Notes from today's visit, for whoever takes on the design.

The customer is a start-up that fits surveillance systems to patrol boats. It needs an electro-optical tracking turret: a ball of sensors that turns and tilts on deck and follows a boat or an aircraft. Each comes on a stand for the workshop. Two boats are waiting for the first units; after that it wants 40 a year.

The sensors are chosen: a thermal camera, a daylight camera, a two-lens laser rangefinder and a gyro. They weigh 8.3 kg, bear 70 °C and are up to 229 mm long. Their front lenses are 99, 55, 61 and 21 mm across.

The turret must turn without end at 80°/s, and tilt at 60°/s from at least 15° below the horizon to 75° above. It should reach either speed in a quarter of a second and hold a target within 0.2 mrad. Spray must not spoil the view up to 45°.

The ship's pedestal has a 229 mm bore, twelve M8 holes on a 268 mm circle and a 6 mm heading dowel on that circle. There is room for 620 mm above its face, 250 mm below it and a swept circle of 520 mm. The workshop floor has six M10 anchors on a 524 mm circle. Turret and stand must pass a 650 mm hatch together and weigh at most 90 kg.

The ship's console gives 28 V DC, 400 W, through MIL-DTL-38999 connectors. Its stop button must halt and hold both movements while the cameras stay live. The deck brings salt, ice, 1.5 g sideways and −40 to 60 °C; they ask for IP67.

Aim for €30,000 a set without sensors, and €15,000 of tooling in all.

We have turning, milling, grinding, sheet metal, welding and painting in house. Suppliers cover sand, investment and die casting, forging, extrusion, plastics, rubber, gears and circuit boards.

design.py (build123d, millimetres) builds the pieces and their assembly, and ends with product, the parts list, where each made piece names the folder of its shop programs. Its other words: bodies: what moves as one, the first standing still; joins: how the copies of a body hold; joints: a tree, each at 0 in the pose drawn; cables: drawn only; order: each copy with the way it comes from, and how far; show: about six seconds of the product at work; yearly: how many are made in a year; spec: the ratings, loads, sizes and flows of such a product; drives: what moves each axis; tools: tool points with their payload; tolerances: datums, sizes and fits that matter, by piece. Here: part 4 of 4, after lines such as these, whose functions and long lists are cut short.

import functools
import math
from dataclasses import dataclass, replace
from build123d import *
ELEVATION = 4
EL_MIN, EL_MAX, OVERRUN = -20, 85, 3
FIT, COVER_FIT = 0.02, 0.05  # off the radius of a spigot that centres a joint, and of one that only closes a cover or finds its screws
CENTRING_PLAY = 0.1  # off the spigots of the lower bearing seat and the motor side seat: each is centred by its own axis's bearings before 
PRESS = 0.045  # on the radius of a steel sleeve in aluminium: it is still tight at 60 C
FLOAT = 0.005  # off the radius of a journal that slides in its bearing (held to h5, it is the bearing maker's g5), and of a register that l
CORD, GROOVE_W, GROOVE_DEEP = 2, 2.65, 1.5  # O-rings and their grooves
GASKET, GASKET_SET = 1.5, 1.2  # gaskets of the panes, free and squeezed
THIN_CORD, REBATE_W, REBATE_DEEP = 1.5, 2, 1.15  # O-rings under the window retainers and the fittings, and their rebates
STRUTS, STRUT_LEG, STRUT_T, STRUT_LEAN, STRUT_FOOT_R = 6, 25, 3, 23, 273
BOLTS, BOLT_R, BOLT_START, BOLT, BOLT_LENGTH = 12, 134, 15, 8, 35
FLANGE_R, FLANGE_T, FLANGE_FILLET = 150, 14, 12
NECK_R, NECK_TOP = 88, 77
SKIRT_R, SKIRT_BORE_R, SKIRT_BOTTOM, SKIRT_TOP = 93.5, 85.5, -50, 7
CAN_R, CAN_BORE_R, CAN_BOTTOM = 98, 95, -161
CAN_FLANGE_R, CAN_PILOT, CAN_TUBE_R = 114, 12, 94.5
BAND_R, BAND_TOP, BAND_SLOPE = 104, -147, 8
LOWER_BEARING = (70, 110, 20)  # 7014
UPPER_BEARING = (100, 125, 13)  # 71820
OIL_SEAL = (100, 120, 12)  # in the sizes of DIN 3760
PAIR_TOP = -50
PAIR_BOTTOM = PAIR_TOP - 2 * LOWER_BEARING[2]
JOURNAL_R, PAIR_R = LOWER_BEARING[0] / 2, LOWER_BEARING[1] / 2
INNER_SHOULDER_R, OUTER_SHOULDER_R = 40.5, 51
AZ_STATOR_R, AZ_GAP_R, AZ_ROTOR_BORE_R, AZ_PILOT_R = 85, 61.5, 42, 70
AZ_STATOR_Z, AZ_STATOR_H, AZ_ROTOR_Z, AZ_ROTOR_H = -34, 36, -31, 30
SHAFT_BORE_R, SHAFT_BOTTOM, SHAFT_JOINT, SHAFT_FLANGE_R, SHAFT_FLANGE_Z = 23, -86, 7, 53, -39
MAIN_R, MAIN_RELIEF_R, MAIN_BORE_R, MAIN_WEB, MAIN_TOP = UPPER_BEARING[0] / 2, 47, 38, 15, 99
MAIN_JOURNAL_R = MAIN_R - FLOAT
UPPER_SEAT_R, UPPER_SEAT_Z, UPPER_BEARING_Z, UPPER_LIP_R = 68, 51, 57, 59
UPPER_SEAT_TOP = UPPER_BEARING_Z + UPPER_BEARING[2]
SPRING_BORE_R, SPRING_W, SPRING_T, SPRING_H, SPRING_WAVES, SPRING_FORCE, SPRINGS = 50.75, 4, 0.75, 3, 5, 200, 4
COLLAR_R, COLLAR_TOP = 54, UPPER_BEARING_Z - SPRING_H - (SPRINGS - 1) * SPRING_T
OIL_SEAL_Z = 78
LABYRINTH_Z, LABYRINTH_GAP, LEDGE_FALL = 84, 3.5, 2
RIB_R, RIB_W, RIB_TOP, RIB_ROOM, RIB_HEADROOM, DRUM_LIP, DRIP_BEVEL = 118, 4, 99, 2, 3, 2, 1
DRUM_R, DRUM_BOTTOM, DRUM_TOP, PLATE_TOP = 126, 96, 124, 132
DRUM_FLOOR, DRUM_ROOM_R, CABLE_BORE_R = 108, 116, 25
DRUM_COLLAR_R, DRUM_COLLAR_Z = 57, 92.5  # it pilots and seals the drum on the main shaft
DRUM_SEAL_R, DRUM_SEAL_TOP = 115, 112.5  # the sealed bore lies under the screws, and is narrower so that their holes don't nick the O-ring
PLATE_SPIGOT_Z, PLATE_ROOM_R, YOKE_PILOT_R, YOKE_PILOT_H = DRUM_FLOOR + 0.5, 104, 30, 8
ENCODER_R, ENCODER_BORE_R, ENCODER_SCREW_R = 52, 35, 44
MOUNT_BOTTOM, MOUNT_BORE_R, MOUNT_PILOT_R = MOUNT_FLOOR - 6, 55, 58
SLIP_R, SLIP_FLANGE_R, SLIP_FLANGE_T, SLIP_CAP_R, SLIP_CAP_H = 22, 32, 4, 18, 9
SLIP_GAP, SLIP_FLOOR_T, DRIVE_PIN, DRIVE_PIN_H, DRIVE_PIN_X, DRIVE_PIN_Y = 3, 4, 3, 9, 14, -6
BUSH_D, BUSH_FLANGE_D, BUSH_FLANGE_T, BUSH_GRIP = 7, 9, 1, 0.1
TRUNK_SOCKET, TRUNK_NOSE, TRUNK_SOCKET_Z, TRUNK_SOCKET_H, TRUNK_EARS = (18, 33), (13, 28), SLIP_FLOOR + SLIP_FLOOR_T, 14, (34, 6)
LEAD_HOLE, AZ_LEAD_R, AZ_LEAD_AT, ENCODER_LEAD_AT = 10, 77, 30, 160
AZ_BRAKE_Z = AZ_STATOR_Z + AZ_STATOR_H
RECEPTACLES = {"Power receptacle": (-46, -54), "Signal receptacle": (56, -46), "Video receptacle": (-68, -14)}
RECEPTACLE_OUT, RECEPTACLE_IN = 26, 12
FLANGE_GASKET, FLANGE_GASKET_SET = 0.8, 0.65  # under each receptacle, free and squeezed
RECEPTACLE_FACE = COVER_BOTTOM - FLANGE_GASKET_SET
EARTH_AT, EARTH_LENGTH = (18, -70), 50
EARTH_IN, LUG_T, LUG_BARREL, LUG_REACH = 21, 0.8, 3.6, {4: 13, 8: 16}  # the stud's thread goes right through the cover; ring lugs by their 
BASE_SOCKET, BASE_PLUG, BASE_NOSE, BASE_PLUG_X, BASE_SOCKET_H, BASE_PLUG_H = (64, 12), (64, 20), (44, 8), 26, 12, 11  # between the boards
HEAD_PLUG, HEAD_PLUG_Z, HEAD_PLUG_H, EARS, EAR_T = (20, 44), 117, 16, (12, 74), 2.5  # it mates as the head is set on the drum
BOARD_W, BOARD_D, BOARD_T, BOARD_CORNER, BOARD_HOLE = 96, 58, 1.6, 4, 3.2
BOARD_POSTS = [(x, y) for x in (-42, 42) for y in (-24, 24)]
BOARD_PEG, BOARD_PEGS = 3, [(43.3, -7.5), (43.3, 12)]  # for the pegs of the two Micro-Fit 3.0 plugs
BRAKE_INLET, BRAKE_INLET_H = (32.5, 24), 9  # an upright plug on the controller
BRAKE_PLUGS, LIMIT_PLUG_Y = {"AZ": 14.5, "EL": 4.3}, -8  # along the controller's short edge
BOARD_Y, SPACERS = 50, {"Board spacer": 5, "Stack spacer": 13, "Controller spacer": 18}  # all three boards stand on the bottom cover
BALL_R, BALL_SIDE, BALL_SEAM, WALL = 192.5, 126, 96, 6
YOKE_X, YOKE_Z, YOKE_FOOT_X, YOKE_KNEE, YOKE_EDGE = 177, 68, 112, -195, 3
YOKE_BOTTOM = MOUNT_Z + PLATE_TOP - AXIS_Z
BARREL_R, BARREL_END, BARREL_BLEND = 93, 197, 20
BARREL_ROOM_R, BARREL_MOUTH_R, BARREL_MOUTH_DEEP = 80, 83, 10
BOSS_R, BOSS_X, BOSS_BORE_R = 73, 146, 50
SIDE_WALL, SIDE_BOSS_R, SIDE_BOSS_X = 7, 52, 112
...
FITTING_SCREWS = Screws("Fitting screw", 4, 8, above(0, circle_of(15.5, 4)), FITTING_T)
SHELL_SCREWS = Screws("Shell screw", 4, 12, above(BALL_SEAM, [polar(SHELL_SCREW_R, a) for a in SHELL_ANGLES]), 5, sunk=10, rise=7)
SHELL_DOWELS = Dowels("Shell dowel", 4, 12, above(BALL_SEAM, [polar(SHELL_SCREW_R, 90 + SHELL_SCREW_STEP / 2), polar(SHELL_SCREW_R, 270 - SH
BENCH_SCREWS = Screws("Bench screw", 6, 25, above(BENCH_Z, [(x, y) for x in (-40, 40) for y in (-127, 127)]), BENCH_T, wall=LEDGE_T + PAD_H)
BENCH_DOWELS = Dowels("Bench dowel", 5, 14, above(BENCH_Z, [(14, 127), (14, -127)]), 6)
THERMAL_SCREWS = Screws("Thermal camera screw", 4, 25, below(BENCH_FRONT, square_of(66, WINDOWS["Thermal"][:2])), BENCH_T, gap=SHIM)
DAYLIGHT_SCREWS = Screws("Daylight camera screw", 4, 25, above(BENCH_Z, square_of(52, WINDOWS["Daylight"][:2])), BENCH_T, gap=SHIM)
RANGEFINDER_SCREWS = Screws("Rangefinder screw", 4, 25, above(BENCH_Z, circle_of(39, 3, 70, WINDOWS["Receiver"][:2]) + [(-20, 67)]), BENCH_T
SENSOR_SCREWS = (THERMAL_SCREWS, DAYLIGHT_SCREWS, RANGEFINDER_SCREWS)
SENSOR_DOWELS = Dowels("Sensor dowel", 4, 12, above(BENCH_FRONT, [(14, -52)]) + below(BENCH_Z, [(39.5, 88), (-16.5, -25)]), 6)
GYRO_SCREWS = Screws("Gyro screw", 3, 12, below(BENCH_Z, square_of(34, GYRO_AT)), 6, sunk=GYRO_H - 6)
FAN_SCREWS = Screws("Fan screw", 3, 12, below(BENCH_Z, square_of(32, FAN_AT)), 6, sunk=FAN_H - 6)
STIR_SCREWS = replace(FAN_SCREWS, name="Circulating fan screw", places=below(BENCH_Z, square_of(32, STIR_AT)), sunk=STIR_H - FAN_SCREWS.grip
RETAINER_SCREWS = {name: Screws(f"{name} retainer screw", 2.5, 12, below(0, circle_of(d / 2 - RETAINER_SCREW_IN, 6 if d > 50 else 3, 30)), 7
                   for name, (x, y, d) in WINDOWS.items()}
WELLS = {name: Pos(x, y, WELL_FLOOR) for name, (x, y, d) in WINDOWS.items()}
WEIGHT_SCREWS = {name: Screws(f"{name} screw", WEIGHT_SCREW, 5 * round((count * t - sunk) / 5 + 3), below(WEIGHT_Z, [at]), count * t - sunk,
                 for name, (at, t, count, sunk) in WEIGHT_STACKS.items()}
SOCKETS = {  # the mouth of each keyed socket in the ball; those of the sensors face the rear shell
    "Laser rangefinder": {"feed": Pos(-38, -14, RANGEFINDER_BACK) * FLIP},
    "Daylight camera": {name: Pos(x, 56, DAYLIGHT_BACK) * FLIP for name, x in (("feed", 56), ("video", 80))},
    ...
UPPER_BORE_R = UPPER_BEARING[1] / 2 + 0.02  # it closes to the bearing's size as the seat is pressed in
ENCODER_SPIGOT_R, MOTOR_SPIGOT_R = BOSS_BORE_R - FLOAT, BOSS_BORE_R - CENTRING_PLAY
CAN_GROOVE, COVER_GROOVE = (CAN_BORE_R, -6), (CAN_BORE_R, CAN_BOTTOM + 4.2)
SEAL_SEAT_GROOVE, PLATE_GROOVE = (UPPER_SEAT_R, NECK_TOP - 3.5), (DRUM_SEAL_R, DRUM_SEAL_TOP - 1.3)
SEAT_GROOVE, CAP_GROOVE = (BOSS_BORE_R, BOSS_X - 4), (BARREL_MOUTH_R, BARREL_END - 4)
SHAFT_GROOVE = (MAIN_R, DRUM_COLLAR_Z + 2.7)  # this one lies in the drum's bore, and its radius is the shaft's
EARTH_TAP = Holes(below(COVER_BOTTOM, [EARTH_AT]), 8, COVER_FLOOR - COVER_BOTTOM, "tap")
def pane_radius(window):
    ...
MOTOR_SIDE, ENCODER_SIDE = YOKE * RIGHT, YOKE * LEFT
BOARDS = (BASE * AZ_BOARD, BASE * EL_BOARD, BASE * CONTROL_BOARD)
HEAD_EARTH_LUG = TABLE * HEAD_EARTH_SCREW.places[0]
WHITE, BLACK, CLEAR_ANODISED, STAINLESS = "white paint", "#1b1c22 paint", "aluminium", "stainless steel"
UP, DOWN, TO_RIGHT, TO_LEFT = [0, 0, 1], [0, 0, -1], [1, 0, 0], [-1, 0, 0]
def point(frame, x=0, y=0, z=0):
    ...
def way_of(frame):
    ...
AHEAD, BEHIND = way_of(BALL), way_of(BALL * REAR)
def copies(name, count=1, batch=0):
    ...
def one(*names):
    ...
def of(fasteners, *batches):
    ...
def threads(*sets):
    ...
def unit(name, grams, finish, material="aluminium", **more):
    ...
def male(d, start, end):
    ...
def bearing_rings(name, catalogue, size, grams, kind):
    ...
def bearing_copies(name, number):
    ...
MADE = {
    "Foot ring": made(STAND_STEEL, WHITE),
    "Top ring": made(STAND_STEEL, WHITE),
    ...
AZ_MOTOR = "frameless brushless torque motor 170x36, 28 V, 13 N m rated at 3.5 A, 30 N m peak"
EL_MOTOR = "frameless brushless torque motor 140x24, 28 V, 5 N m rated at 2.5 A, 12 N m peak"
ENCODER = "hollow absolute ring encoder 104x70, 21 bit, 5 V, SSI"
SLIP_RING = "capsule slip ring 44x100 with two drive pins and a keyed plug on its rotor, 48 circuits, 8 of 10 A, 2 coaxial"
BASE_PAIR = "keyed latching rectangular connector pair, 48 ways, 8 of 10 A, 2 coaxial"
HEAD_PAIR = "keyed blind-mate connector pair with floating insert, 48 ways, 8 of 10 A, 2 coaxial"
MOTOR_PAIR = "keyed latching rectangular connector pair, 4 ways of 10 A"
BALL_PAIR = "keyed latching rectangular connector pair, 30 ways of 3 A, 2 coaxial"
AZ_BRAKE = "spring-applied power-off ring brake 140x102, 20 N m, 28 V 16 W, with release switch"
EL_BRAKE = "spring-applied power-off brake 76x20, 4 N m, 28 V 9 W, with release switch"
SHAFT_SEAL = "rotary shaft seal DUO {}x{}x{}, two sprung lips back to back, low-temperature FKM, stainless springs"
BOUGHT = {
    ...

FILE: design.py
    "Buffer washer": {"bought": "ISO7089 M5", "finish": STAINLESS},
    "Flange bolt": {"bought": f"ISO4017 M{BOLT}x{BOLT_LENGTH}", "finish": STAINLESS},
    "Flange washer": {"bought": f"ISO7089 M{BOLT}", "finish": STAINLESS},
    "Flange nut": {"bought": f"ISO7040 M{BOLT}", "finish": STAINLESS},
    **bearing_rings("Lower bearing", 7014, LOWER_BEARING, 600, "25 deg, matched back to back, preload 600 N"),
    **bearing_rings("Upper bearing", 71820, UPPER_BEARING, 310, "15 deg"),
    **bearing_rings("Elevation bearing", 71910, EL_BEARING, 130, "25 deg, matched face to face"),
    "Wave spring": unit(f"wave spring washer {2 * SPRING_BORE_R:g}x{2 * (SPRING_BORE_R + SPRING_W):g}x{SPRING_T}, {SPRING_FORCE} N at {SPRING_H} mm", 8, STAINLESS, "stainless spring steel 301", flexible=True),
    "Oil seal": unit(SHAFT_SEAL.format(*OIL_SEAL), 65, "#5a3a28 rubber", "rubber FKM"),
    "Lip seal": unit(SHAFT_SEAL.format(*LIP_SEAL), 25, "#5a3a28 rubber", "rubber FKM"),
    "Shell seal": unit("conductive silicone cord seal 2 mm, endless", 6, "grey rubber", "silicone"),
    "Yoke seal": unit("cord seal 2 mm, endless, 560 long", 2, "black rubber", "rubber EPDM"),
    "Hatch seal": unit("cord seal 2 mm, endless, 204 long", 1, "black rubber", "rubber EPDM"),
    "Cable liner": unit(f"silicone tube {LINER_BORE}x{2 * TRUNNION_BORE_R + 0.5}, {LINER_LENGTH} long", 18, "grey rubber", "silicone"),
    "Buffer": unit(f"rubber buffer sleeve {BUFFER_BORE}x{2 * BUFFER_R}x{BUFFER_H}", 1, "black rubber", "rubber NBR"),
    "Azimuth stator": unit(AZ_MOTOR, 2500, "copper", "steel", threads=threads(AZ_BRAKE_SCREWS.tapped)),
    "Azimuth rotor": unit(AZ_MOTOR, 1300, "steel", "steel"),
    "Elevation stator": unit(EL_MOTOR, 1000, "copper", "steel", threads=threads(BRIDGE_SCREWS.tapped)),
    "Elevation rotor": unit(EL_MOTOR, 470, "steel", "steel", threads=threads(EL_ROTOR_SCREWS.tapped)),
    "Azimuth brake": unit(AZ_BRAKE, 1350, "blackened steel", "steel"),
    "Azimuth brake disc": unit(AZ_BRAKE, 150, "steel", "steel"),
    "Elevation brake": unit(EL_BRAKE, 420, "blackened steel", "steel", threads=threads(EL_BRAKE_SCREWS.tapped)),
    "Elevation brake disc": unit(EL_BRAKE, 40, "steel", "steel"),
    "Encoder stator": unit(ENCODER, 80, "green plastic"),
    "Encoder rotor": unit(ENCODER, 50, "black plastic"),
    "Slip ring stator": unit(SLIP_RING, 320, CLEAR_ANODISED),
    "Slip ring rotor": unit(SLIP_RING, 110, "brass", "brass"),
    "Drive bush": unit(f"flanged silicone bush {DRIVE_PIN}x{BUSH_D}x{SLIP_FLOOR_T}, 40 Shore A", 0.2, "grey rubber", "silicone"),
    "Base socket": unit(BASE_PAIR, 20, "black plastic", "PBT"),
    "Base plug": unit(BASE_PAIR, 25, "black plastic", "PBT"),
    "Head socket": unit(HEAD_PAIR, 25, "black plastic", "PBT"),
    "Head plug": unit(HEAD_PAIR, 25, "black plastic", "PBT"),
    "Trunk socket": unit("keyed blind-mate socket with floating insert, 48 ways, 8 of 10 A, 2 coaxial", 15, "black plastic", "PBT"),
    **{f"{name} {half}": unit(pair, 8, "black plastic", "PBT") for name, pair in (("Motor", MOTOR_PAIR), ("Ball", BALL_PAIR)) for half in ("socket", "plug")},
    "Limit switch": unit("photoelectric limit switch, reflective, 5 V", 6, "black plastic", "PBT"),
    "Power receptacle": unit("receptacle MIL-DTL-38999/20 shell 15, 5 pins 13 A", 35, "#2e3026 paint"),
    "Signal receptacle": unit("receptacle MIL-DTL-38999/20 shell 15, 19 pins", 35, "#2e3026 paint"),
    "Video receptacle": unit("receptacle MIL-DTL-38999/20 shell 15, 2 coaxial", 35, "#b59a45 paint"),
    "Receptacle gasket": unit(f"conductive flange gasket for MIL-DTL-38999 shell 15, {FLANGE_GASKET} thick", 1, "grey rubber", "silicone"),
    "Earth stud": unit("earth stud M8 with sealing washer and cap nut", 40, STAINLESS, STAINLESS, threads=male(8, 0, -EARTH_IN)),
    **{name: unit(f"spacer sleeve {BOARD_HOLE}x6x{height}", round(0.055 * height, 1), CLEAR_ANODISED) for name, height in SPACERS.items()},
    # The turret is one closed room. Dry nitrogen goes in at the purge valve and out at the desiccator's port, so that it sweeps the ball; then the desiccator closes it.
    "Purge valve": unit("flanged nitrogen purge valve", 25, WHITE, inside=BLACK),
    "Relief valve": unit("flanged pressure relief valve, shut up to 0.3 bar", 25, WHITE, inside=BLACK),
    "Desiccator": unit("desiccant cartridge M20x1.5 with humidity indicator", 25, WHITE, threads=male(20, 0, -11)),
    "Thermal window": unit(f"coated silicon window {2 * pane_radius('Thermal'):g}x{PANE_T}, heated by bus bars, 28 V 14 W", 130, "#eef5f0 paint", "glass"),
    "Receiver window": unit(f"coated glass window {2 * pane_radius('Receiver'):g}x{PANE_T}, 1535 nm, with de-icing film, 28 V 8 W", 66, "gold", "glass"),
    "Daylight window": unit(f"coated glass window {2 * pane_radius('Daylight'):g}x{PANE_T}, with de-icing film, 28 V 8 W", 62, "#24395c paint", "glass"),
    "Transmitter window": unit(f"coated glass window {2 * pane_radius('Transmitter'):g}x{PANE_T}, 1535 nm, with de-icing film, 28 V 2 W", 10, "#221a33 paint", "glass"),
    "Thermal camera": unit("cooled thermal camera 640x512 with 30-150 mm zoom, 28 V 30 W, addressed RS-485", 3400, BLACK, threads=threads(THERMAL_SCREWS.tapped)),
    "Daylight camera": unit("daylight camera 1920x1080 with 50x zoom, 28 V 8 W, addressed RS-485", 1700, BLACK, threads=threads(DAYLIGHT_SCREWS.tapped)),
    "Laser rangefinder": unit("eye-safe laser rangefinder 1535 nm, 28 V 25 W, RS-422", 3000, "#8a8f96 paint", threads=threads(RANGEFINDER_SCREWS.tapped)),
    "Gyro": unit("two-axis fibre-optic gyro with its own converter, 28 V 3.5 W, RS-422", 220, "#b59a45 paint"),
    "Fan heater": unit("fan heater 40x40, 28 V 60 W, with thermostat and thermal fuse", 70, "black plastic"),
    "Circulating fan": unit("ball-bearing fan 40x40x20, 28 V 2 W", 45, "black plastic", "PBT"),
}


def put(names, way=None, travel=60):
    return {"put": [names] if isinstance(names, str) else names, **({"from": way, "travel": travel} if way else {})}


def group(name, *steps):
    return {"group": name, "steps": list(steps)}


def board_steps(spacer, board):
    return [put(copies(spacer, len(BOARD_POSTS)), UP), put(board, UP)]


def trunnion_steps(k, seat, out, back):
    """One side's trunnion, seat, bearings and clamp ring; k is 0 on the motor side, whose seat is screwed down last, where the bearings have put it."""
    seat_screws = put(of(SEAT_SCREWS, k), out, 90)
    return [
        group(f"trunnion {k + 1}", put(f"Trunnion-{k + 1}"), put(of(TRUNNION_DOWEL, k), back, 20), put(of(HUB_DOWEL, k), out, 20)),
        put(f"Trunnion O-ring-{k + 1}", out, 110), put(f"@trunnion {k + 1}", out, 110), put(of(TRUNNION_SCREWS, k), out, 100),
        group(seat, put(f"{seat}-1"), put(f"Seat O-ring-{k + 1}", back, 20), put(f"Lip seal-{k + 1}", back, 20)),
        put(f"@{seat}", out, 90), *([seat_screws, put("Centring shim-1", out, 80)] if k else []),
        put(bearing_copies("Elevation bearing", 2 * k + 1), out, 80), put(bearing_copies("Elevation bearing", 2 * k + 2), out, 80),
        put(f"Clamp shim-{k + 1}", out), put(f"Clamp ring-{k + 1}", out), put(of(CLAMP_SCREWS, k), out), *([] if k else [seat_screws])]


def socket_steps(k, name, out):
    return [put(f"{name} socket-1", out, 70), put(of(ARM_SOCKET_SCREWS, k), out, 70)]


def cap_steps(k, out, back):
    return [group(f"cap {k + 1}", put(f"Side cap-{k + 1}"), put(f"Cap O-ring-{k + 1}", back, 20)), put(f"@cap {k + 1}", out), put(of(CAP_SCREWS, k), out)]


def fitting_steps(k, name):
    out, back = way_of(YOKE), way_of(YOKE * REAR)
    return [group(name, put(f"{name}-1"), put(f"Fitting O-ring-{k + 1}", back, 20)), put(f"@{name}", out, 30), put(of(FITTING_SCREWS, k), out, 20)]


def window_steps(name):
    return [put(f"{name} window seal-1", AHEAD, 90), put(f"{name} window-1", AHEAD, 90), put(f"{name} window seal-2", AHEAD, 90),
            group(f"{name} retainer", put(f"{name} retainer-1"), put(f"{name} retainer O-ring-1", BEHIND, 20)), put(f"@{name} retainer", AHEAD, 90), put(of(RETAINER_SCREWS[name]), BEHIND)]


def sensor_steps(k, sensor, way, back, travel, *pad):
    screws = SENSOR_SCREWS[k]
    return [put(of(SENSOR_DOWELS)[k], way, 20), put(copies("Boresight shim", len(screws.places), k), way, 20), *(put(name, way, 20) for name in pad), put(sensor, way, travel), put(of(screws), back, 30)]


WEIGHT_COPIES = [c for name, (at, t, count, sunk) in WEIGHT_STACKS.items() for c in copies(name, count)]
ORDER = [
    put("Foot ring-1"), put(copies("Strut", STRUTS), UP), put("Top ring-1", UP),
    group("motor shaft", put("Motor shaft-1"), put(of(SHAFT_DOWEL), UP, 20), put(of(STUB_DOWEL), DOWN, 20)),
    group("slip ring shaft", put("Slip ring shaft-1"), put(copies("Drive bush", len(DRIVE_PINS)), DOWN, 20)),
    group("spindle",
          put("Lower bearing seat-1"), put(of(MOTOR_SEAT_DOWEL), UP, 20), put(of(MOUNT_DOWEL), DOWN, 20), put(bearing_copies("Lower bearing", 1), UP), put(bearing_copies("Lower bearing", 2), UP),
          put("Motor seat-1", UP), put(of(MOTOR_SEAT_SCREWS), UP), put("@motor shaft", UP, 80), put("Encoder stub-1", DOWN), put(of(STUB_SCREWS), DOWN),
          put("Azimuth stator-1", UP), put(of(AZ_STATOR_SCREWS), UP), put("Azimuth rotor-1", UP), put(of(AZ_ROTOR_SCREWS), UP),
          put(one("Azimuth brake", "Azimuth brake disc"), UP), put(of(AZ_BRAKE_SCREWS), UP),
          put("Main shaft-1", UP), put(of(DRUM_DOWEL), UP, 20), put("@slip ring shaft", UP, 130), put(of(SHAFT_SCREWS), UP, 120), put("Encoder rotor-1", DOWN), put(of(ROTOR_RING_SCREWS, 0), DOWN)),
    group("drum", put("Output drum-1"), put("Shaft O-ring-1", DOWN, 20), put(of(GUIDE_DOWEL), UP, 30)),
    group("seal seat", put("Seal seat-1"), put("Seal seat O-ring-1", DOWN, 20), put("Oil seal-1", UP, 30)),
    group("encoder mount", put("Encoder mount-1"), put("Encoder stator-1", UP, 30), put(of(STATOR_RING_SCREWS, 0), UP, 30)),
    group("bottom cover",
          put("Bottom cover-1"), put("Cover O-ring-1", UP, 20),
          put(copies("Receptacle gasket", len(RECEPTACLES)), DOWN, 20), put(one(*RECEPTACLES), DOWN), put(of(RECEPTACLE_SCREWS), DOWN), put("Earth stud-1", DOWN),
          *(put(name, UP, 20) for name in (*copies("Earth lug", 2), "Earth washer-1", "Earth nut-1", "Base socket-1")), put(of(BASE_SOCKET_SCREWS), UP, 30),
          *board_steps("Board spacer", "Drive board-1"), *board_steps("Stack spacer", "Drive board-2"), put(of(DRIVE_SCREWS), UP),
          *board_steps("Controller spacer", "Controller board-1"), put(of(CONTROL_SCREWS), UP),
          put("Base plug-1", UP, 20)),  # the service loops let the cover hang 150 under the canister while it is plugged
    group("azimuth unit",
          put("Azimuth housing-1"), put("Upper bearing seat-1", UP), put(of(LABYRINTH_DOWEL), UP, 30), put(of(LOWER_SEAT_DOWELS), DOWN, 20), put("Canister O-ring-1", DOWN, 70), put("@spindle", DOWN, 180),
          *(put(spring, UP) for spring in copies("Wave spring", SPRINGS)), put(bearing_copies("Upper bearing", 1), UP), put(of(LOWER_SEAT_SCREWS), DOWN),  # the dowels are potted now
          put("@seal seat", UP), put("Labyrinth ring-1", UP), put(of(LABYRINTH_SCREWS), UP), put("Neck set screw-1", way_of(BASE * NECK_SCREW_TAP.places[0]), 50),
          put("@drum", UP), put(of(DRUM_SCREWS), UP), put("@encoder mount", DOWN), put(of(MOUNT_SCREWS), DOWN),
          put("Trunk socket-1", UP, 130), put(of(TRUNK_SOCKET_SCREWS), UP, 130),  # with its trunk and the head socket on it
          put("Head earth lug-1", UP, 30), put(of(HEAD_EARTH_SCREW), UP, 30), put("Head socket-1", UP, 30), put(of(HEAD_SOCKET_SCREWS), UP, 30),
          put(one("Slip ring stator", "Slip ring rotor"), DOWN, 140), put(of(SLIP_SCREWS), DOWN),
          put("Canister-1", DOWN, 180), put(of(CAN_SCREWS), DOWN, 180), put("@bottom cover", DOWN), put(of(COVER_SCREWS), DOWN)),
    put("@azimuth unit", UP, 240), put(copies("Flange washer", BOLTS), UP, 20), put(copies("Flange bolt", BOLTS), UP),
    put(copies("Flange washer", BOLTS, 1), DOWN, 20), put(copies("Flange nut", BOLTS), DOWN, 20),
    group("yoke plate", put("Yoke plate-1"), put("Drum O-ring-1", DOWN, 20), put("Yoke seal-1", UP, 20), put("Head plug-1", DOWN, 30), put(of(HEAD_PLUG_SCREWS), DOWN, 30)),
    # The yoke's harness is made up on the head plug. Its ends are drawn up the arms as the plate goes on; every unit under the caps is plugged to it.
    group("yoke", put("Yoke-1"), put(of(YOKE_DOWEL), DOWN), put("@yoke plate", DOWN), put(of(YOKE_SCREWS), DOWN), *socket_steps(0, "Motor", TO_RIGHT), *socket_steps(1, "Ball", TO_LEFT)),
    put("@yoke", UP), *(put(name, way_of(place), 30) for name, place in zip(of(PLATE_SCREWS), PLATE_SCREWS.places)),
    group("frame", put("Centre frame-1"), put(of(SHELL_DOWELS, 0), AHEAD), put(of(SHELL_DOWELS, 1), BEHIND), put(of(BENCH_DOWELS), AHEAD, 70)),
    put("@frame", UP, 350),
    *trunnion_steps(1, "Encoder side seat", TO_LEFT, TO_RIGHT), *trunnion_steps(0, "Motor side seat", TO_RIGHT, TO_LEFT),
    put("Motor plug-1", TO_RIGHT), put("Elevation stator-1", TO_RIGHT), put(of(EL_STATOR_SCREWS), TO_RIGHT),  # the loop in its lead lets the stator stand 100 off while it is plugged
    group("elevation rotor", put("Elevation rotor-1"), put("Rotor hub-1", TO_RIGHT), put(of(EL_ROTOR_SCREWS), TO_RIGHT)), put("@elevation rotor", TO_RIGHT), put(of(CUP_SCREWS), TO_RIGHT),
    group("elevation brake", put("Brake bridge-1"), put(one("Elevation brake", "Elevation brake disc"), TO_LEFT, 30), put(of(EL_BRAKE_SCREWS), TO_RIGHT, 20)),
    put("@elevation brake", TO_RIGHT), put(of(BRIDGE_SCREWS), TO_RIGHT),
    put("Encoder stator-2", TO_LEFT), put(of(STATOR_RING_SCREWS, 1), TO_LEFT),
    put(copies("Limit switch", 2), TO_LEFT), put(of(SWITCH_SCREWS, 0, 1), TO_LEFT), put(copies("Stop post", 2), TO_LEFT), put(copies("Buffer", 2), TO_LEFT),
    put(copies("Buffer washer", 2), TO_LEFT), put(of(POST_SCREWS), TO_LEFT),
    group("stop hub", put("Stop hub-1"), put("Encoder rotor-2", TO_RIGHT), put(of(ROTOR_RING_SCREWS, 1), TO_RIGHT)), put("@stop hub", TO_LEFT), put(of(HUB_SCREWS), TO_LEFT),
    put("Cable liner-1", TO_LEFT, 100), put("Ball plug-1", TO_LEFT),
    group("bench",
          put("Sensor bench-1"), *sensor_steps(0, "Thermal camera-1", AHEAD, BEHIND, 190, "Thermal gap pad-1"), put("Gyro-1", BEHIND), put(of(GYRO_SCREWS), BEHIND),
          put("Fan heater-1", BEHIND), put(of(FAN_SCREWS), BEHIND), put("Circulating fan-1", BEHIND), put(of(STIR_SCREWS), BEHIND),
          *sensor_steps(1, "Daylight camera-1", BEHIND, AHEAD, 80), *sensor_steps(2, "Laser rangefinder-1", BEHIND, AHEAD, 80, "Rangefinder gap pad-1")),
    put("@bench", AHEAD, 230), put(of(BENCH_SCREWS), AHEAD, 70),
    group("front shell", put("Front shell-1"), *(step for name in WINDOWS for step in window_steps(name))),
    put("Shell seal-1", AHEAD, 30), put("@front shell", AHEAD), put(of(SHELL_SCREWS, 0), AHEAD, 30),
    group("desiccator", put("Desiccator-1"), put("Desiccator O-ring-1", AHEAD, 50)),
    group("rear shell", put("Rear shell-1"), *(put(weight, AHEAD) for weight in WEIGHT_COPIES), put([c for s in WEIGHT_SCREWS.values() for c in of(s)], AHEAD, 120),
          put("@desiccator", BEHIND)),
    put("Shell seal-2", BEHIND, 30), put("@rear shell", BEHIND, 80), put(of(SHELL_SCREWS, 1), BEHIND, 30),
    *cap_steps(0, TO_RIGHT, TO_LEFT), *cap_steps(1, TO_LEFT, TO_RIGHT),
    put("Hatch seal-1", way_of(YOKE), 20), put("Hatch cover-1", way_of(YOKE), 20), put(of(HATCH_SCREWS), way_of(YOKE), 20),
    *fitting_steps(0, "Purge valve"), *fitting_steps(1, "Relief valve"),
]

YOKE_BODY = [
    *one("Yoke", "Yoke plate", "Output drum", "Main shaft", "Motor shaft", "Azimuth rotor", "Encoder stub", "Slip ring shaft", "Slip ring rotor", "Encoder rotor", "Upper bearing inner ring",
         "Drum O-ring", "Yoke seal", "Hatch seal", "Hatch cover", "Purge valve", "Relief valve", "Motor side seat", "Encoder side seat", "Elevation stator",
         "Shaft O-ring", "Head socket", "Head plug", "Head earth lug", "Azimuth brake disc", "Trunk socket", "Motor socket", "Motor plug", "Ball socket", "Ball plug", "Brake bridge", "Elevation brake"),
    "Encoder stator-2", *copies("Wave spring", SPRINGS), *copies("Drive bush", len(DRIVE_PINS)), *copies("Elevation bearing outer ring", 4), *copies("Buffer washer", 2), *copies("Fitting O-ring", 2),
    *(c for name in ("Lower bearing inner ring", "Seat O-ring", "Lip seal", "Clamp shim", "Clamp ring", "Stop post", "Buffer", "Limit switch", "Side cap", "Cap O-ring") for c in copies(name, 2)),
    *(c for s in (AZ_ROTOR_SCREWS, STUB_SCREWS, SHAFT_SCREWS, DRUM_SCREWS, ROTOR_RING_SCREWS, PLATE_SCREWS, YOKE_DOWEL, YOKE_SCREWS, HATCH_SCREWS, EL_STATOR_SCREWS, POST_SCREWS,
                  SHAFT_DOWEL, STUB_DOWEL, DRUM_DOWEL, GUIDE_DOWEL, HEAD_EARTH_SCREW, HEAD_SOCKET_SCREWS, HEAD_PLUG_SCREWS, TRUNK_SOCKET_SCREWS, BRIDGE_SCREWS, EL_BRAKE_SCREWS) for c in of(s)),
    *(c for s in (FITTING_SCREWS, SEAT_SCREWS, CLAMP_SCREWS, SWITCH_SCREWS, ARM_SOCKET_SCREWS, CAP_SCREWS) for c in of(s, 0, 1)), *of(STATOR_RING_SCREWS, 1)]
BALL_BODY = [
    *one("Centre frame", "Front shell", "Rear shell", "Sensor bench", "Thermal camera", "Daylight camera", "Laser rangefinder", "Gyro", "Fan heater", "Desiccator", "Desiccator O-ring",
         "Circulating fan", "Thermal gap pad", "Rangefinder gap pad", "Elevation brake disc",
         "Centring shim", "Cable liner", "Rotor hub", "Elevation rotor", "Stop hub", *(f"{name} {piece}" for name in WINDOWS for piece in ("window", "retainer O-ring", "retainer"))),
    "Encoder rotor-2", *copies("Elevation bearing inner ring", 4), *WEIGHT_COPIES, *copies("Boresight shim", sum(len(screws.places) for screws in SENSOR_SCREWS)),
    *(c for name in ("Trunnion", "Trunnion O-ring", "Shell seal", *(f"{name} window seal" for name in WINDOWS)) for c in copies(name, 2)),
    *(c for s in (EL_ROTOR_SCREWS, CUP_SCREWS, HUB_SCREWS, STIR_SCREWS, BENCH_DOWELS, BENCH_SCREWS, SENSOR_DOWELS, *SENSOR_SCREWS, GYRO_SCREWS, FAN_SCREWS, *RETAINER_SCREWS.values(), *WEIGHT_SCREWS.values()) for c in of(s)),
    *(c for s in (TRUNNION_SCREWS, TRUNNION_DOWEL, HUB_DOWEL, SHELL_DOWELS, SHELL_SCREWS) for c in of(s, 0, 1)), *of(ROTOR_RING_SCREWS, 1)]


def fits(seat, *features, planes=()):
    """A round piece: the (radius, level) of the face that it seats on, then (radius, level, band) of each fit, the first of which is its register.
    A fourth size is the zone round the register's axis that the fit's own lies in; planes are (radius, level, plus or minus)."""
    return {"general": "ISO 2768-mK", "datums": [[r, 0, z] for r, z, *_ in (seat, features[0])],
            "features": [*({"at": [r, 0, z], "size": size, "ra": 0.8, **({"position": zone[0]} if zone else {})} for r, z, size, *zone in features),
                         *({"at": [r, 0, z], "place": place} for r, z, place in planes)]}


def in_line(pilot_r, face_x, *more):
    """A casting with a pilot and a face on each side, on the elevation axis."""
    # The second side is bored with the casting seated on the first side's face and centred in its pilot, in place of line boring
    pilots, faces = ([[way * x, -r, 0] for way in (1, -1)] for x, r in ((face_x - 4, pilot_r), (face_x, pilot_r + 4)))
    return {"general": "ISO 2768-mK", "datums": [faces[0], pilots[0]],
            "features": [*({"at": at, "size": "H7", "position": 0.04, "ra": 0.8} for at in pilots), {"at": faces[1], "place": 0.05}, *more]}


def spigot(groove, z):
    """The fits of a spigot that carries an O-ring, on its land at z and in its groove: in an H8 bore the ring is squeezed 20 to 25%."""
    r, middle = groove
    return (r - COVER_FIT, z, "h8"), (r - GROOVE_DEEP, middle, "h9")


def root(groove):
    return spigot(groove, 0)[1]


STACK = 0.1  # on each length between the lower bearings and the labyrinth: with a narrow pair and paint, the head sinks by 1.5 at most
TOLERANCES = {
    "Azimuth housing": fits((FLANGE_R - 5, 0), (SKIRT_BORE_R, SKIRT_BOTTOM + 2, "H7"), (UPPER_SEAT_R, UPPER_BEARING_Z, "H6", 0.05), *spigot(CAN_GROOVE, -2),
                            planes=[(SKIRT_R - 1, SKIRT_BOTTOM, STACK), (NECK_R - 3, NECK_TOP, STACK)]),
    "Lower bearing seat": fits((SKIRT_R - 1, SKIRT_BOTTOM), (SKIRT_BORE_R - CENTRING_PLAY, SKIRT_BOTTOM + 2, "h7"), (PAIR_R, PAIR_TOP - 10, "H7", 0.03), planes=[(PAIR_R - 2, PAIR_BOTTOM, STACK)]),
    "Upper bearing seat": fits((UPPER_SEAT_R - 2, UPPER_SEAT_Z), (UPPER_SEAT_R + PRESS, UPPER_BEARING_Z, "js6"), (UPPER_BORE_R, UPPER_BEARING_Z + 6, "H7")),
    "Motor shaft": fits((INNER_SHOULDER_R - 2, PAIR_TOP), (JOURNAL_R, PAIR_TOP - 10, "js5"), (AZ_ROTOR_BORE_R - FLOAT, SHAFT_JOINT - 6, "h5", 0.01), planes=[(MAIN_BORE_R, SHAFT_JOINT, STACK)]),

    "Main shaft": fits((MAIN_BORE_R, SHAFT_JOINT), (MAIN_JOURNAL_R, UPPER_BEARING_Z + 6, "h5"), (AZ_ROTOR_BORE_R, SHAFT_JOINT - 1.5, "H5", 0.01),
                       planes=[(MAIN_BORE_R + 1, MAIN_TOP, STACK), (COLLAR_R - 2, COLLAR_TOP, STACK)]),
    "Seal seat": fits((NECK_R - 3, NECK_TOP), (UPPER_SEAT_R - FIT, UPPER_SEAT_TOP + 1, "h7"), (OIL_SEAL[1] / 2, OIL_SEAL_Z + 4, "H8"), root(SEAL_SEAT_GROOVE), planes=[(NECK_R - 3, LABYRINTH_Z, STACK)]),
    "Labyrinth ring": fits((NECK_R - 3, LABYRINTH_Z), (UPPER_SEAT_R, LABYRINTH_Z + 2, "H8"), planes=[(RIB_R, RIB_TOP, STACK)]),
    "Output drum": fits((MAIN_BORE_R + 1, MAIN_TOP), (MAIN_R + FIT, MAIN_TOP - 1.5, "H7"), (MAIN_R + GROOVE_DEEP, SHAFT_GROOVE[1], "H9"), (DRUM_SEAL_R, PLATE_GROOVE[1], "H8"),
                        (DRUM_ROOM_R, DRUM_TOP - 3, "H8"), planes=[(DRUM_COLLAR_R + 10, DRUM_BOTTOM, STACK), (DRUM_COLLAR_R - 3, DRUM_COLLAR_Z, STACK)]),
    "Yoke plate": fits((DRUM_R - 3, DRUM_TOP), (DRUM_ROOM_R - 2 * FIT, DRUM_TOP - 3, "h8"), *spigot(PLATE_GROOVE, PLATE_SPIGOT_Z + 1), (YOKE_PILOT_R - COVER_FIT, PLATE_TOP + 4, "h8")),
    "Canister": fits((CAN_FLANGE_R - 2, 0), (CAN_BORE_R, CAN_GROOVE[1], "H8"), (CAN_BORE_R, COVER_GROOVE[1], "H8")),
    "Bottom cover": fits((BAND_R - 1, CAN_BOTTOM), *spigot(COVER_GROOVE, CAN_BOTTOM + 1.5)),
    "Side cap": fits((BARREL_R - 1.5, BARREL_END), *spigot(CAP_GROOVE, BARREL_END - 1.5)),
    "Trunnion": fits((TRUNNION_FLANGE_R - 3, BALL_SIDE), (TRUNNION_R, EL_PAIR_Z + 6, "h5"), (TRUNNION_PILOT_R - FLOAT, BALL_SIDE - 2.5, "h6", 0.01)),
    **{name: fits((BOSS_R - 3, BOSS_X), (r, BOSS_X - 1.5, "h6"), (EL_PAIR_R, EL_PAIR_Z + 6, "H7", 0.02), (LIP_SEAL[1] / 2, EL_SEAL_Z + 4, "H8"), root(SEAT_GROOVE))
       for name, r in (("Motor side seat", MOTOR_SPIGOT_R), ("Encoder side seat", ENCODER_SPIGOT_R))},
    "Yoke": in_line(BOSS_BORE_R, BOSS_X, {"at": [YOKE_PILOT_R + 10, YOKE_BOTTOM, 0], "place": 0.05}, {"at": [YOKE_PILOT_R, YOKE_BOTTOM + 4, 0], "size": "H8"},
                    *({"at": [way * CAP_GROOVE[1], BARREL_MOUTH_R, 0], "size": "H9", "ra": 1.6} for way in (1, -1))),
    "Centre frame": in_line(TRUNNION_PILOT_R, BALL_SIDE),
    **{f"{name} retainer": fits((d / 2 - RETAINER_SCREW_IN, 0), (d / 2 - RETAINER_GAP, RETAINER_H / 2, "h9"),
                                planes=[(d / 2 - APERTURE_IN + 1.5, RETAINER_H - RETAINER_LIP, 0.05), (d / 2 - REBATE_W / 2, REBATE_DEEP, 0.05)]) for name, (x, y, d) in WINDOWS.items()},
}

# ---------------------------------------------------------------- Cables
BEND = 3.3  # radius of a bend, times the diameter
POWER_WIRE, MOTOR_WIRE, SIGNAL_WIRE, COAX, EARTH_WIRE = "red rubber", "orange rubber", "grey rubber", "blue rubber", "green rubber"
TRUNK = "black rubber"
SOCKET_X, SOCKET_Y, POWER_LEVEL, SIGNAL_LEVEL = BOARD_W / 2 - 2, 2 - BOARD_D / 2, 4.5, 3.2  # where the plugs sit on a board
RECEPTACLE_BACK, SLIP_SIDE = RECEPTACLE_FACE + RECEPTACLE_IN / 2, MOUNT_BOTTOM - SLIP_FLANGE_T - SLIP_CAP_H / 2
LOOP_R, PANE_RUN = 82, WELL_BACK - 2.5
FLOOR_RUN, ARM_RUN, RING_RUN, SWITCH_RUN = -212, 155, 73.5, EL_SEAT_FACE + SWITCH_SOCKET.position.Z
SOCKET_FOOT, PLUG_TOP = ARM_SOCKET_Y - ARM_SOCKET[1] / 2, ARM_CONNECTOR.position.Z + ARM_PLUG_H


def cable(d, finish, *legs):
    """Each leg is a body, a frame and corners in that frame; the corners are rounded."""
    corners = [(body, Vector(point(frame, *p))) for body, frame, *points in legs for p in points]
    ways = [(b[1] - a[1]).normalized() for a, b in zip(corners, corners[1:])]
    through = [(*corners[0], ways[0])]
    for (body, corner), before, after in zip(corners[1:], ways, ways[1:]):
        reach = max(BEND * d * math.tan(math.radians(before.get_angle(after) / 2)), 2)
        through += [(body, corner - before * reach, before), (body, corner + after * reach, after)]
    through.append((*corners[-1], ways[-1]))
    return {"d": d, "finish": finish, "through": [[body, [round(v, 2) for v in at], [round(v, 4) for v in way]] for body, at, way in through]}


def on(board, *points):
    return "base", board, *points


def canister(*points):
    return "base", BASE, *points


def power_socket(plug, out, across=0):
    """From a power plug on a board's short edge, outward."""
    return [(SOCKET_X + k * out, BOARD_PEGS[plug][1] + across, POWER_LEVEL) for k in (0, 1)]


def signal_socket(x, out):
    return [(x, SOCKET_Y - k * out, SIGNAL_LEVEL) for k in (0, 1)]


def switch_socket(y, out):
    return [(-SOCKET_X - k * out, y, SIGNAL_LEVEL) for k in (0, 1)]


def from_receptacle(name, level, dx=0, dy=0):
    x, y = RECEPTACLES[f"{name} receptacle"]
    return [(x + dx, y + dy, z) for z in (RECEPTACLE_BACK, level)]


def into_base_socket(x, side, level, out):
    """The cover's own wiring ends on the socket's long sides."""
    return [(x, side * (BASE_SOCKET[1] / 2 + k * out), level) for k in (1, 0)]


def trunk(y, level):
    """From the slip ring to the base plug, by a service loop half round the lower bearing seat."""
    plug = BASE_CONNECTOR.position.Z + BASE_PLUG_H / 2
    loop = [(*polar(LOOP_R / math.cos(math.radians(22.5)), a), level) for a in (202.5, 247.5, 292.5, 337.5)]
    return canister((-leg(SLIP_CAP_R, y), y, SLIP_SIDE), (-LOOP_R, y, SLIP_SIDE), (-LOOP_R, y, level), *loop, (LOOP_R, y, level), (LOOP_R, y, plug), (BASE_PLUG_X + BASE_PLUG[0] / 2, y, plug))


def round_the_spindle(z, *angles):
    return [(*polar(LOOP_R, a), z) for a in angles]


def on_lug(body, lug, d, out):
    return body, lug, *((LUG_REACH[d] + k * out, 0, LUG_BARREL / 2) for k in (1, 0))


def backward(part):
    return *part[:2], *part[:1:-1]


def up_the_arm(name, end=SOCKET_FOOT, side=-1):
    """From the head plug through the yoke's foot, along its floor and up an arm to the seat's notch."""
    x, y = RISERS[name]
    return (("yoke", TABLE, (x, y, HEAD_PLUG_Z + HEAD_PLUG_H)),
            ("yoke", YOKE, (x, FLOOR_RUN, -y), (side * YOKE_FOOT_X, FLOOR_RUN, -y), (side * ARM_RUN, YOKE_KNEE + 15, -y), (side * ARM_RUN, end, -y)))


def into_the_ball(name, *inside, x=10 - SIDE_BOSS_X):
    """From the ball's plug in a loop round the stop hub, then through the liner of the left trunnion, where the cable twists."""
    lane, row = LANES[name]
    foot, top = ARM_SOCKET_Y - row, STOP_FLANGE + HUB_FLANGE_T + 8 + row
    return ("yoke", ENCODER_SIDE, (lane, foot, PLUG_TOP), (lane, foot, top), (lane, row, top)), ("ball", BALL, (x, row, lane), *inside)


def to_the_back(name, unit, socket, y, z):
    """Aft beside the rangefinder, and across behind the sensors."""
    at, x = SOCKETS[unit][socket].position, 12 + LANES[name][0] - SIDE_BOSS_X
    return *into_the_ball(name, (x, y, -40), (x, y, z), (at.X - 25, y, z), (at.X, at.Y, z), x=x), into_socket(unit, socket)


def into_wire_socket(body, mouth, out):
    return body, mouth, (0, 0, out), (0, 0, -SOCKET_DEEP)


def into_socket(unit, name, out=0):
    return "ball", BALL * SOCKETS[unit][name], *[(0, 0, out)] * bool(out), (0, 0, -SOCKET_DEEP)


def from_pane(window, toward):
    """From the bus bars at the rim of a pane's inner face to behind its well."""
    x, y, d = WINDOWS[window]
    at = Vector(x, y) + (Vector(toward[:2]) - Vector(x, y)).normalized() * (d / 2 - APERTURE_IN - 2.5)
    return "ball", BALL, *((at.X, at.Y, z) for z in (WELL_FLOOR + GASKET_SET, PANE_RUN))


def round_the_seat(z, *angles):
    return [(*polar(RING_RUN, a), z) for a in angles]


AZ_DRIVE, EL_DRIVE, CONTROLLER = BOARDS
RISERS = {  # X and Y where a lead leaves the head plug
    "motor": (6, 0), "brake": (6, -15), "encoder": (-5, 17.5), "high limit": (-5, 14), "daylight": (-5, 8), "thermal": (2, 4.5), "gyro": (-5, 1), "bus": (1, -2.5), "sensors": (-5, -6),
    "heater": (4, -9), "low limit": (-5, -14)}
LANES = {  # where a lead lies in the ball's plug and in the trunnion: across, and its row
    "thermal feed": (-6, -2), "thermal video": (-2, -2), "rangefinder": (2, -2), "heater": (6, -2), "daylight feed": (-6, 2), "daylight video": (-2, 2), "fan": (2, 2), "gyro": (6, 2)}
PANE_CHAIN = ("Receiver", "Thermal", "Daylight", "Transmitter")

# Drive rail: console, 28 V, 7 A rated and 15 A peak, cut by the console's stop button; from the power receptacle to both drives, each with a 10 A fuse, and to the controller's brake inlet (2 A fuse).
# Sensor rail: console, 28 V 6 A; to the controller (8 A fuse), which feeds the cameras, the rangefinder and the gyro (2.4 A, 4 A fuse), and the two fans, the heater and the four panes (3.4 A, 5 A fuse).
# 12 V, 5 V and 3.3 V are made on the boards. A drive's 5 V (0.5 A) feeds its encoder; the controller's (2 A) feeds the limit switches and its 3.3 V, 0.2 A in all.
# Motors (8 A and 6 A peak): the bridge of their drive board, orange cables. Encoders: its SSI port. Both drives: the controller's CAN.
# Brakes (0.6 A and 0.3 A): a bridge each on the controller, fed from the drive rail, so that the stop button or a power cut applies them. Their switches and the limit switches go to its inputs.
# Gyro, rangefinder and console: an RS-422 port each on the controller. Both cameras: its addressed four-wire RS-485 line. Video: one coaxial cable from each camera to the video receptacle.
# No lead fits another circuit's socket on its board: CAN has 3 ways, a brake 4, the console 5, gyro and encoder 6, the limit switches 7, the sensors 9; the brake inlet is of a larger series.
# Each cable holds all cores of its circuit. All that goes to the head passes the base plug and the slip ring, an earth wire too, and from the drum on the head plug.
# The ball's socket commons the sensor rail, the heater rail and the cameras' line on its contacts, so that each unit in the ball has a lead of its own.
# Its 30 ways of 3 A: six to each camera, the rangefinder and the gyro, two to the circulating fan, and four to the fan heater, whose lead feeds the panes too and has two contacts to each pole.
CABLES = [
    cable(4, POWER_WIRE, canister(*from_receptacle("Power", -147.5, 4, 2), (68, -50, -147.5)), on(AZ_DRIVE, *power_socket(0, 22)[::-1])),
    cable(4, POWER_WIRE, canister(*from_receptacle("Power", -147, 4, -3), (74, -56, -147), (74, 12, -147)), on(EL_DRIVE, *power_socket(0, 28)[::-1])),
    cable(3, POWER_WIRE, canister(*from_receptacle("Power", -150, -4, 3), (-56, -23, -147), (-80, -21, -141)), on(CONTROLLER, *power_socket(0, 34)[::-1])),
    cable(2, EARTH_WIRE, canister(*from_receptacle("Power", -153, -2, -6)), on_lug("base", BASE * EARTH_LUGS[0], EARTH_TAP.d, 12)),
    cable(2, POWER_WIRE, canister(*from_receptacle("Power", -150, 0, 7), (-60, -66, -148)), on(CONTROLLER, *((BRAKE_INLET[0] + dx, BRAKE_INLET[1] + dy, z) for dx, dy, z in ((14.5, 6, -6), (14.5, 6, BRAKE_INLET_H + 7), (0, 0, BRAKE_INLET_H + 7), (0, 0, BRAKE_INLET_H))))),
    cable(2, SIGNAL_WIRE, canister(*from_receptacle("Signal", -152), (30, -42, -151), (4.3, -34, -150), (4.3, -15, -150)), on(CONTROLLER, *signal_socket(-4.3, 8)[::-1])),
    cable(2, SIGNAL_WIRE, on(CONTROLLER, *signal_socket(5.9, 8)), canister((-32, -3, -142)), on(AZ_DRIVE, *signal_socket(-32, 12)[::-1])),
    cable(2, SIGNAL_WIRE, on(CONTROLLER, *signal_socket(15.5, 5)), canister((-24, -3, -135)), on(EL_DRIVE, *signal_socket(-32, 8)[::-1])),

    cable(2, EARTH_WIRE, backward(on_lug("base", BASE * EARTH_LUGS[1], EARTH_TAP.d, 12)), canister(*into_base_socket(EARTH_AT[0], -1, -155.5, 9))),
    cable(4, COAX, canister(*from_receptacle("Video", -147.5), (-42, 0, -147.5), (-20, 0, -152), (BASE_PLUG_X - BASE_SOCKET[0] / 2, 0, -152))),
    cable(3.5, MOTOR_WIRE, on(EL_DRIVE, *power_socket(1, 12)), canister((58, 42.5, -141.2), *into_base_socket(53, 1, -152, 10))),
    cable(2, SIGNAL_WIRE, on(EL_DRIVE, *signal_socket(-19.5, 9)), canister((-8, 14, -151), *into_base_socket(4, 1, -151, 8))),
    cable(3, POWER_WIRE, on(CONTROLLER, *power_socket(1, 12, -3)), canister((-58, -42.5, -128.5), (-58, -17, -130), (-24, -17, -150), *into_base_socket(-1, -1, -150, 11))),
    cable(3, POWER_WIRE, on(CONTROLLER, *power_socket(1, 16.5, 3)), canister((-62.5, -42.5, -128.5), (-62.5, -13, -135), (-28, -16, -155), *into_base_socket(-1, -1, -155, 11))),
    *(cable(2.5, SIGNAL_WIRE, on(CONTROLLER, *signal_socket(-x, 8.5)), canister(*into_base_socket(x, -1, -153.5, 8.5))) for x in (31.5, 17.6)),
    *(cable(2, SIGNAL_WIRE, on(CONTROLLER, *switch_socket(y, 8 + 3 * k)), canister((54 + 3 * k, -30, -140), *into_base_socket(48 + 3 * k, -1, -152, 7))) for k, y in enumerate((LIMIT_PLUG_Y, BRAKE_PLUGS["EL"]))),
    cable(6.5, TRUNK, trunk(4, -78)),  # motor, power and earth
    cable(6, TRUNK, trunk(-4, -88)),  # signals and video
    cable(3.5, MOTOR_WIRE, on(AZ_DRIVE, *power_socket(1, 20)),  # with a service loop, as the encoder's lead has
          canister((66, 62, -102), *round_the_spindle(-102, 75, 105, 135), *round_the_spindle(-76, 135, 105, 70), *((*polar(AZ_LEAD_R - 2, AZ_LEAD_AT), z) for z in (-76, AZ_STATOR_Z)))),
    cable(2, POWER_WIRE, on(CONTROLLER, *switch_socket(BRAKE_PLUGS["AZ"], 12)),  # the azimuth brake's, likewise
          canister((58, -64.5, -112), *round_the_spindle(-112, -75, -105), *round_the_spindle(-97, -105, -75, -45, -20), *((*polar(LOOP_R - 2, AZ_LEAD_AT), z) for z in (-97, AZ_BRAKE_Z)))),
    cable(2, SIGNAL_WIRE, on(AZ_DRIVE, *signal_socket(-19.5, 9)),
          canister((-32, 14, -154), *round_the_spindle(-154, 170), *round_the_spindle(-70, 170, ENCODER_LEAD_AT)),
          into_wire_socket("base", BASE * AZ_STATOR_RING * ENCODER_SOCKET, LOOP_R - ENCODER_R)),

    cable(12, TRUNK, ("yoke", TABLE, (0, 0, TRUNK_SOCKET_Z + TRUNK_SOCKET_H), (0, 0, 20), (0, 14, 54), (0, 0, 88), (0, 0, HEAD_PLUG_Z - HEAD_PLUG_H))),  # laced, with a bow of slack
    cable(2, EARTH_WIRE, ("yoke", TABLE, (-6, -11, TRUNK_SOCKET_Z + TRUNK_SOCKET_H), (-6, -11, 30), (-14, 0, UPPER_SEAT_TOP)), on_lug("yoke", HEAD_EARTH_LUG, HEAD_EARTH_SCREW.size, 7)),
    cable(3.5, MOTOR_WIRE, *up_the_arm("motor", side=1)),
    cable(3.5, MOTOR_WIRE, ("yoke", MOTOR_SIDE, (0, ARM_SOCKET_Y - ARM_PLUG[1] / 2, 165), (0, -125, 165), (26, -125, 165), (26, -100, 165), (15, -80, 165), (15, -62, 165), (15, -62, EL_STATOR_Z))),
    cable(2, POWER_WIRE, *up_the_arm("brake", -RING_RUN, 1), ("yoke", MOTOR_SIDE, (-15, -RING_RUN, 172), (0, -RING_RUN, 192), (0, -RING_RUN, 206.5)), into_wire_socket("yoke", MOTOR_SIDE * EL_BRAKE_SOCKET, 14)),
    cable(2, SIGNAL_WIRE, *up_the_arm("encoder", -66), into_wire_socket("yoke", ENCODER_SIDE * EL_STATOR_RING * ENCODER_SOCKET, 16)),
    *(cable(2, SIGNAL_WIRE, *up_the_arm(name, -72), ("yoke", ENCODER_SIDE, *round_the_seat(SWITCH_RUN, *(90 + way * a for a in (169, 145, 120, 97, 74, 56)))),
            into_wire_socket("yoke", ENCODER_SIDE * place * SWITCH_SOCKET, 8)) for name, way, place in zip(("low limit", "high limit"), (-1, 1), SWITCH_PLACES)),
    *(cable(d, finish, *up_the_arm(name)) for d, finish, name in (
        (3, POWER_WIRE, "sensors"), (3, POWER_WIRE, "heater"), (2.5, SIGNAL_WIRE, "bus"), (2.5, SIGNAL_WIRE, "gyro"), (2.5, COAX, "daylight"), (2.5, COAX, "thermal"))),

    cable(3, POWER_WIRE, *to_the_back("rangefinder", "Laser rangefinder", "feed", -10, -126)),  # each sensor's feed holds its power and its serial line
    cable(3, POWER_WIRE, *to_the_back("thermal feed", "Thermal camera", "feed", -5, -143)),
    cable(2.5, COAX, *to_the_back("thermal video", "Thermal camera", "video", -1, -143)),
    cable(3, POWER_WIRE, *to_the_back("daylight feed", "Daylight camera", "feed", 8, -130)),
    cable(2.5, COAX, *to_the_back("daylight video", "Daylight camera", "video", 4, -130)),
    cable(3, POWER_WIRE, *into_the_ball("heater", (-106, -55, 12)), into_socket("Fan heater", "feed", 50)),
    cable(2.5, SIGNAL_WIRE, *into_the_ball("gyro", (-98, 40, -3)), into_socket("Gyro", "feed", 10)),
    cable(2, POWER_WIRE, *into_the_ball("fan", (-104, 40, -10), (-70, 98, -10)), into_socket("Circulating fan", "feed", 25)),
    cable(1.5, POWER_WIRE, from_pane(PANE_CHAIN[0], PANE_LEAD_AT), ("ball", BALL, (*PANE_LEAD_AT, PANE_RUN)), into_socket("Fan heater", "panes", 11)),  # plugged from behind
    *(cable(1.5, POWER_WIRE, from_pane(a, WINDOWS[b]), backward(from_pane(b, WINDOWS[a]))) for a, b in zip(PANE_CHAIN, PANE_CHAIN[1:])),  # the panes lie in parallel
]

product = {
    "name": "Shipborne electro-optical tracking turret",
    "yearly": 40,
    "pieces": {**{name: {"folder": name.lower().replace(" ", "_"), **piece} for name, piece in MADE.items()}, **BOUGHT},
    "bodies": {"base": ["Foot ring-1"], "yoke": YOKE_BODY, "ball": BALL_BODY},
    "joins": [
        *([strut, ring, "weld"] for strut in copies("Strut", STRUTS) for ring in one("Foot ring", "Top ring")),  # MIG fillets
        ["Upper bearing seat-1", "Azimuth housing-1", "press"], ["Oil seal-1", "Seal seat-1", "press"],
        ["Lip seal-1", "Motor side seat-1", "press"], ["Lip seal-2", "Encoder side seat-1", "press"],
        *([f"Buffer-{k}", f"Stop post-{k}", "press"] for k in (1, 2)),
        ["Cable liner-1", "Trunnion-2", "press"], *([f"{dowel}-{k}", f"Trunnion-{k}", "press"] for dowel in ("Trunnion dowel", "Hub dowel") for k in (1, 2)),
        ["Yoke dowel-1", "Yoke-1", "press"], *([dowel, "Centre frame-1", "press"] for dowel in of(SHELL_DOWELS, 0, 1) + of(BENCH_DOWELS)),
        *([dowel, f"{piece}-1", "press"] for piece, sets in (
            ("Azimuth housing", (LOWER_SEAT_DOWELS, LABYRINTH_DOWEL)), ("Lower bearing seat", (MOTOR_SEAT_DOWEL, MOUNT_DOWEL)), ("Motor shaft", (SHAFT_DOWEL, STUB_DOWEL)),
            ("Main shaft", (DRUM_DOWEL,)), ("Output drum", (GUIDE_DOWEL,)), ("Sensor bench", (SENSOR_DOWELS,))) for dowels in sets for dowel in of(dowels)),
        *([dowel, "Lower bearing seat-1", "glue"] for dowel in of(LOWER_SEAT_DOWELS)),
        *([bush, piece, "press"] for bush in copies("Drive bush", len(DRIVE_PINS)) for piece in one("Slip ring shaft", "Slip ring rotor"))],
    "joints": [
        {"name": "azimuth", "type": "hinge", "on": "base", "moves": "yoke", "at": point(TABLE), "axis": UP},
        # the controller keeps to this range; the buffers stand OVERRUN past either end
        {"name": "elevation", "type": "hinge", "on": "yoke", "moves": "ball", "at": point(YOKE), "axis": TO_LEFT, "range": [EL_MIN - ELEVATION, EL_MAX - ELEVATION]}],
    "drives": [
        {"joint": "azimuth", "by": one("Azimuth stator", "Azimuth rotor"), "rated": 13, "peak": 30, "speed": 80, "brake": True},
        {"joint": "elevation", "by": one("Elevation stator", "Elevation rotor"), "rated": 5, "peak": 12, "speed": 60, "brake": True}],
    "tools": [{"on": "Thermal window-1", "at": point(BALL * WELLS["Thermal"], z=GASKET_SET + PANE_T), "payload_kg": 0}],
    "cables": CABLES,
    "order": ORDER,
    "tolerances": TOLERANCES,
    "show": [
        {"move": {"azimuth": -60, "elevation": -18}, "seconds": 1},
        {"move": {"azimuth": -20, "elevation": 15}, "seconds": 0.8},
        {"move": {"azimuth": 50, "elevation": 75}, "seconds": 1.4, "steady": True},
        {"move": {"azimuth": 130, "elevation": 20}, "seconds": 1.2, "steady": True},
        {"move": {"azimuth": 0, "elevation": 0}, "seconds": 1.9}],
    "spec": {
        "grams": 72000,
        "volts": 28, "watts": 400, "ip": 67, "use": "ship, outdoor, wet", "celsius": [-40, 60],
        "hot": {"Fan heater-1": 55}},  # the air that leaves it, at its thermostat
}
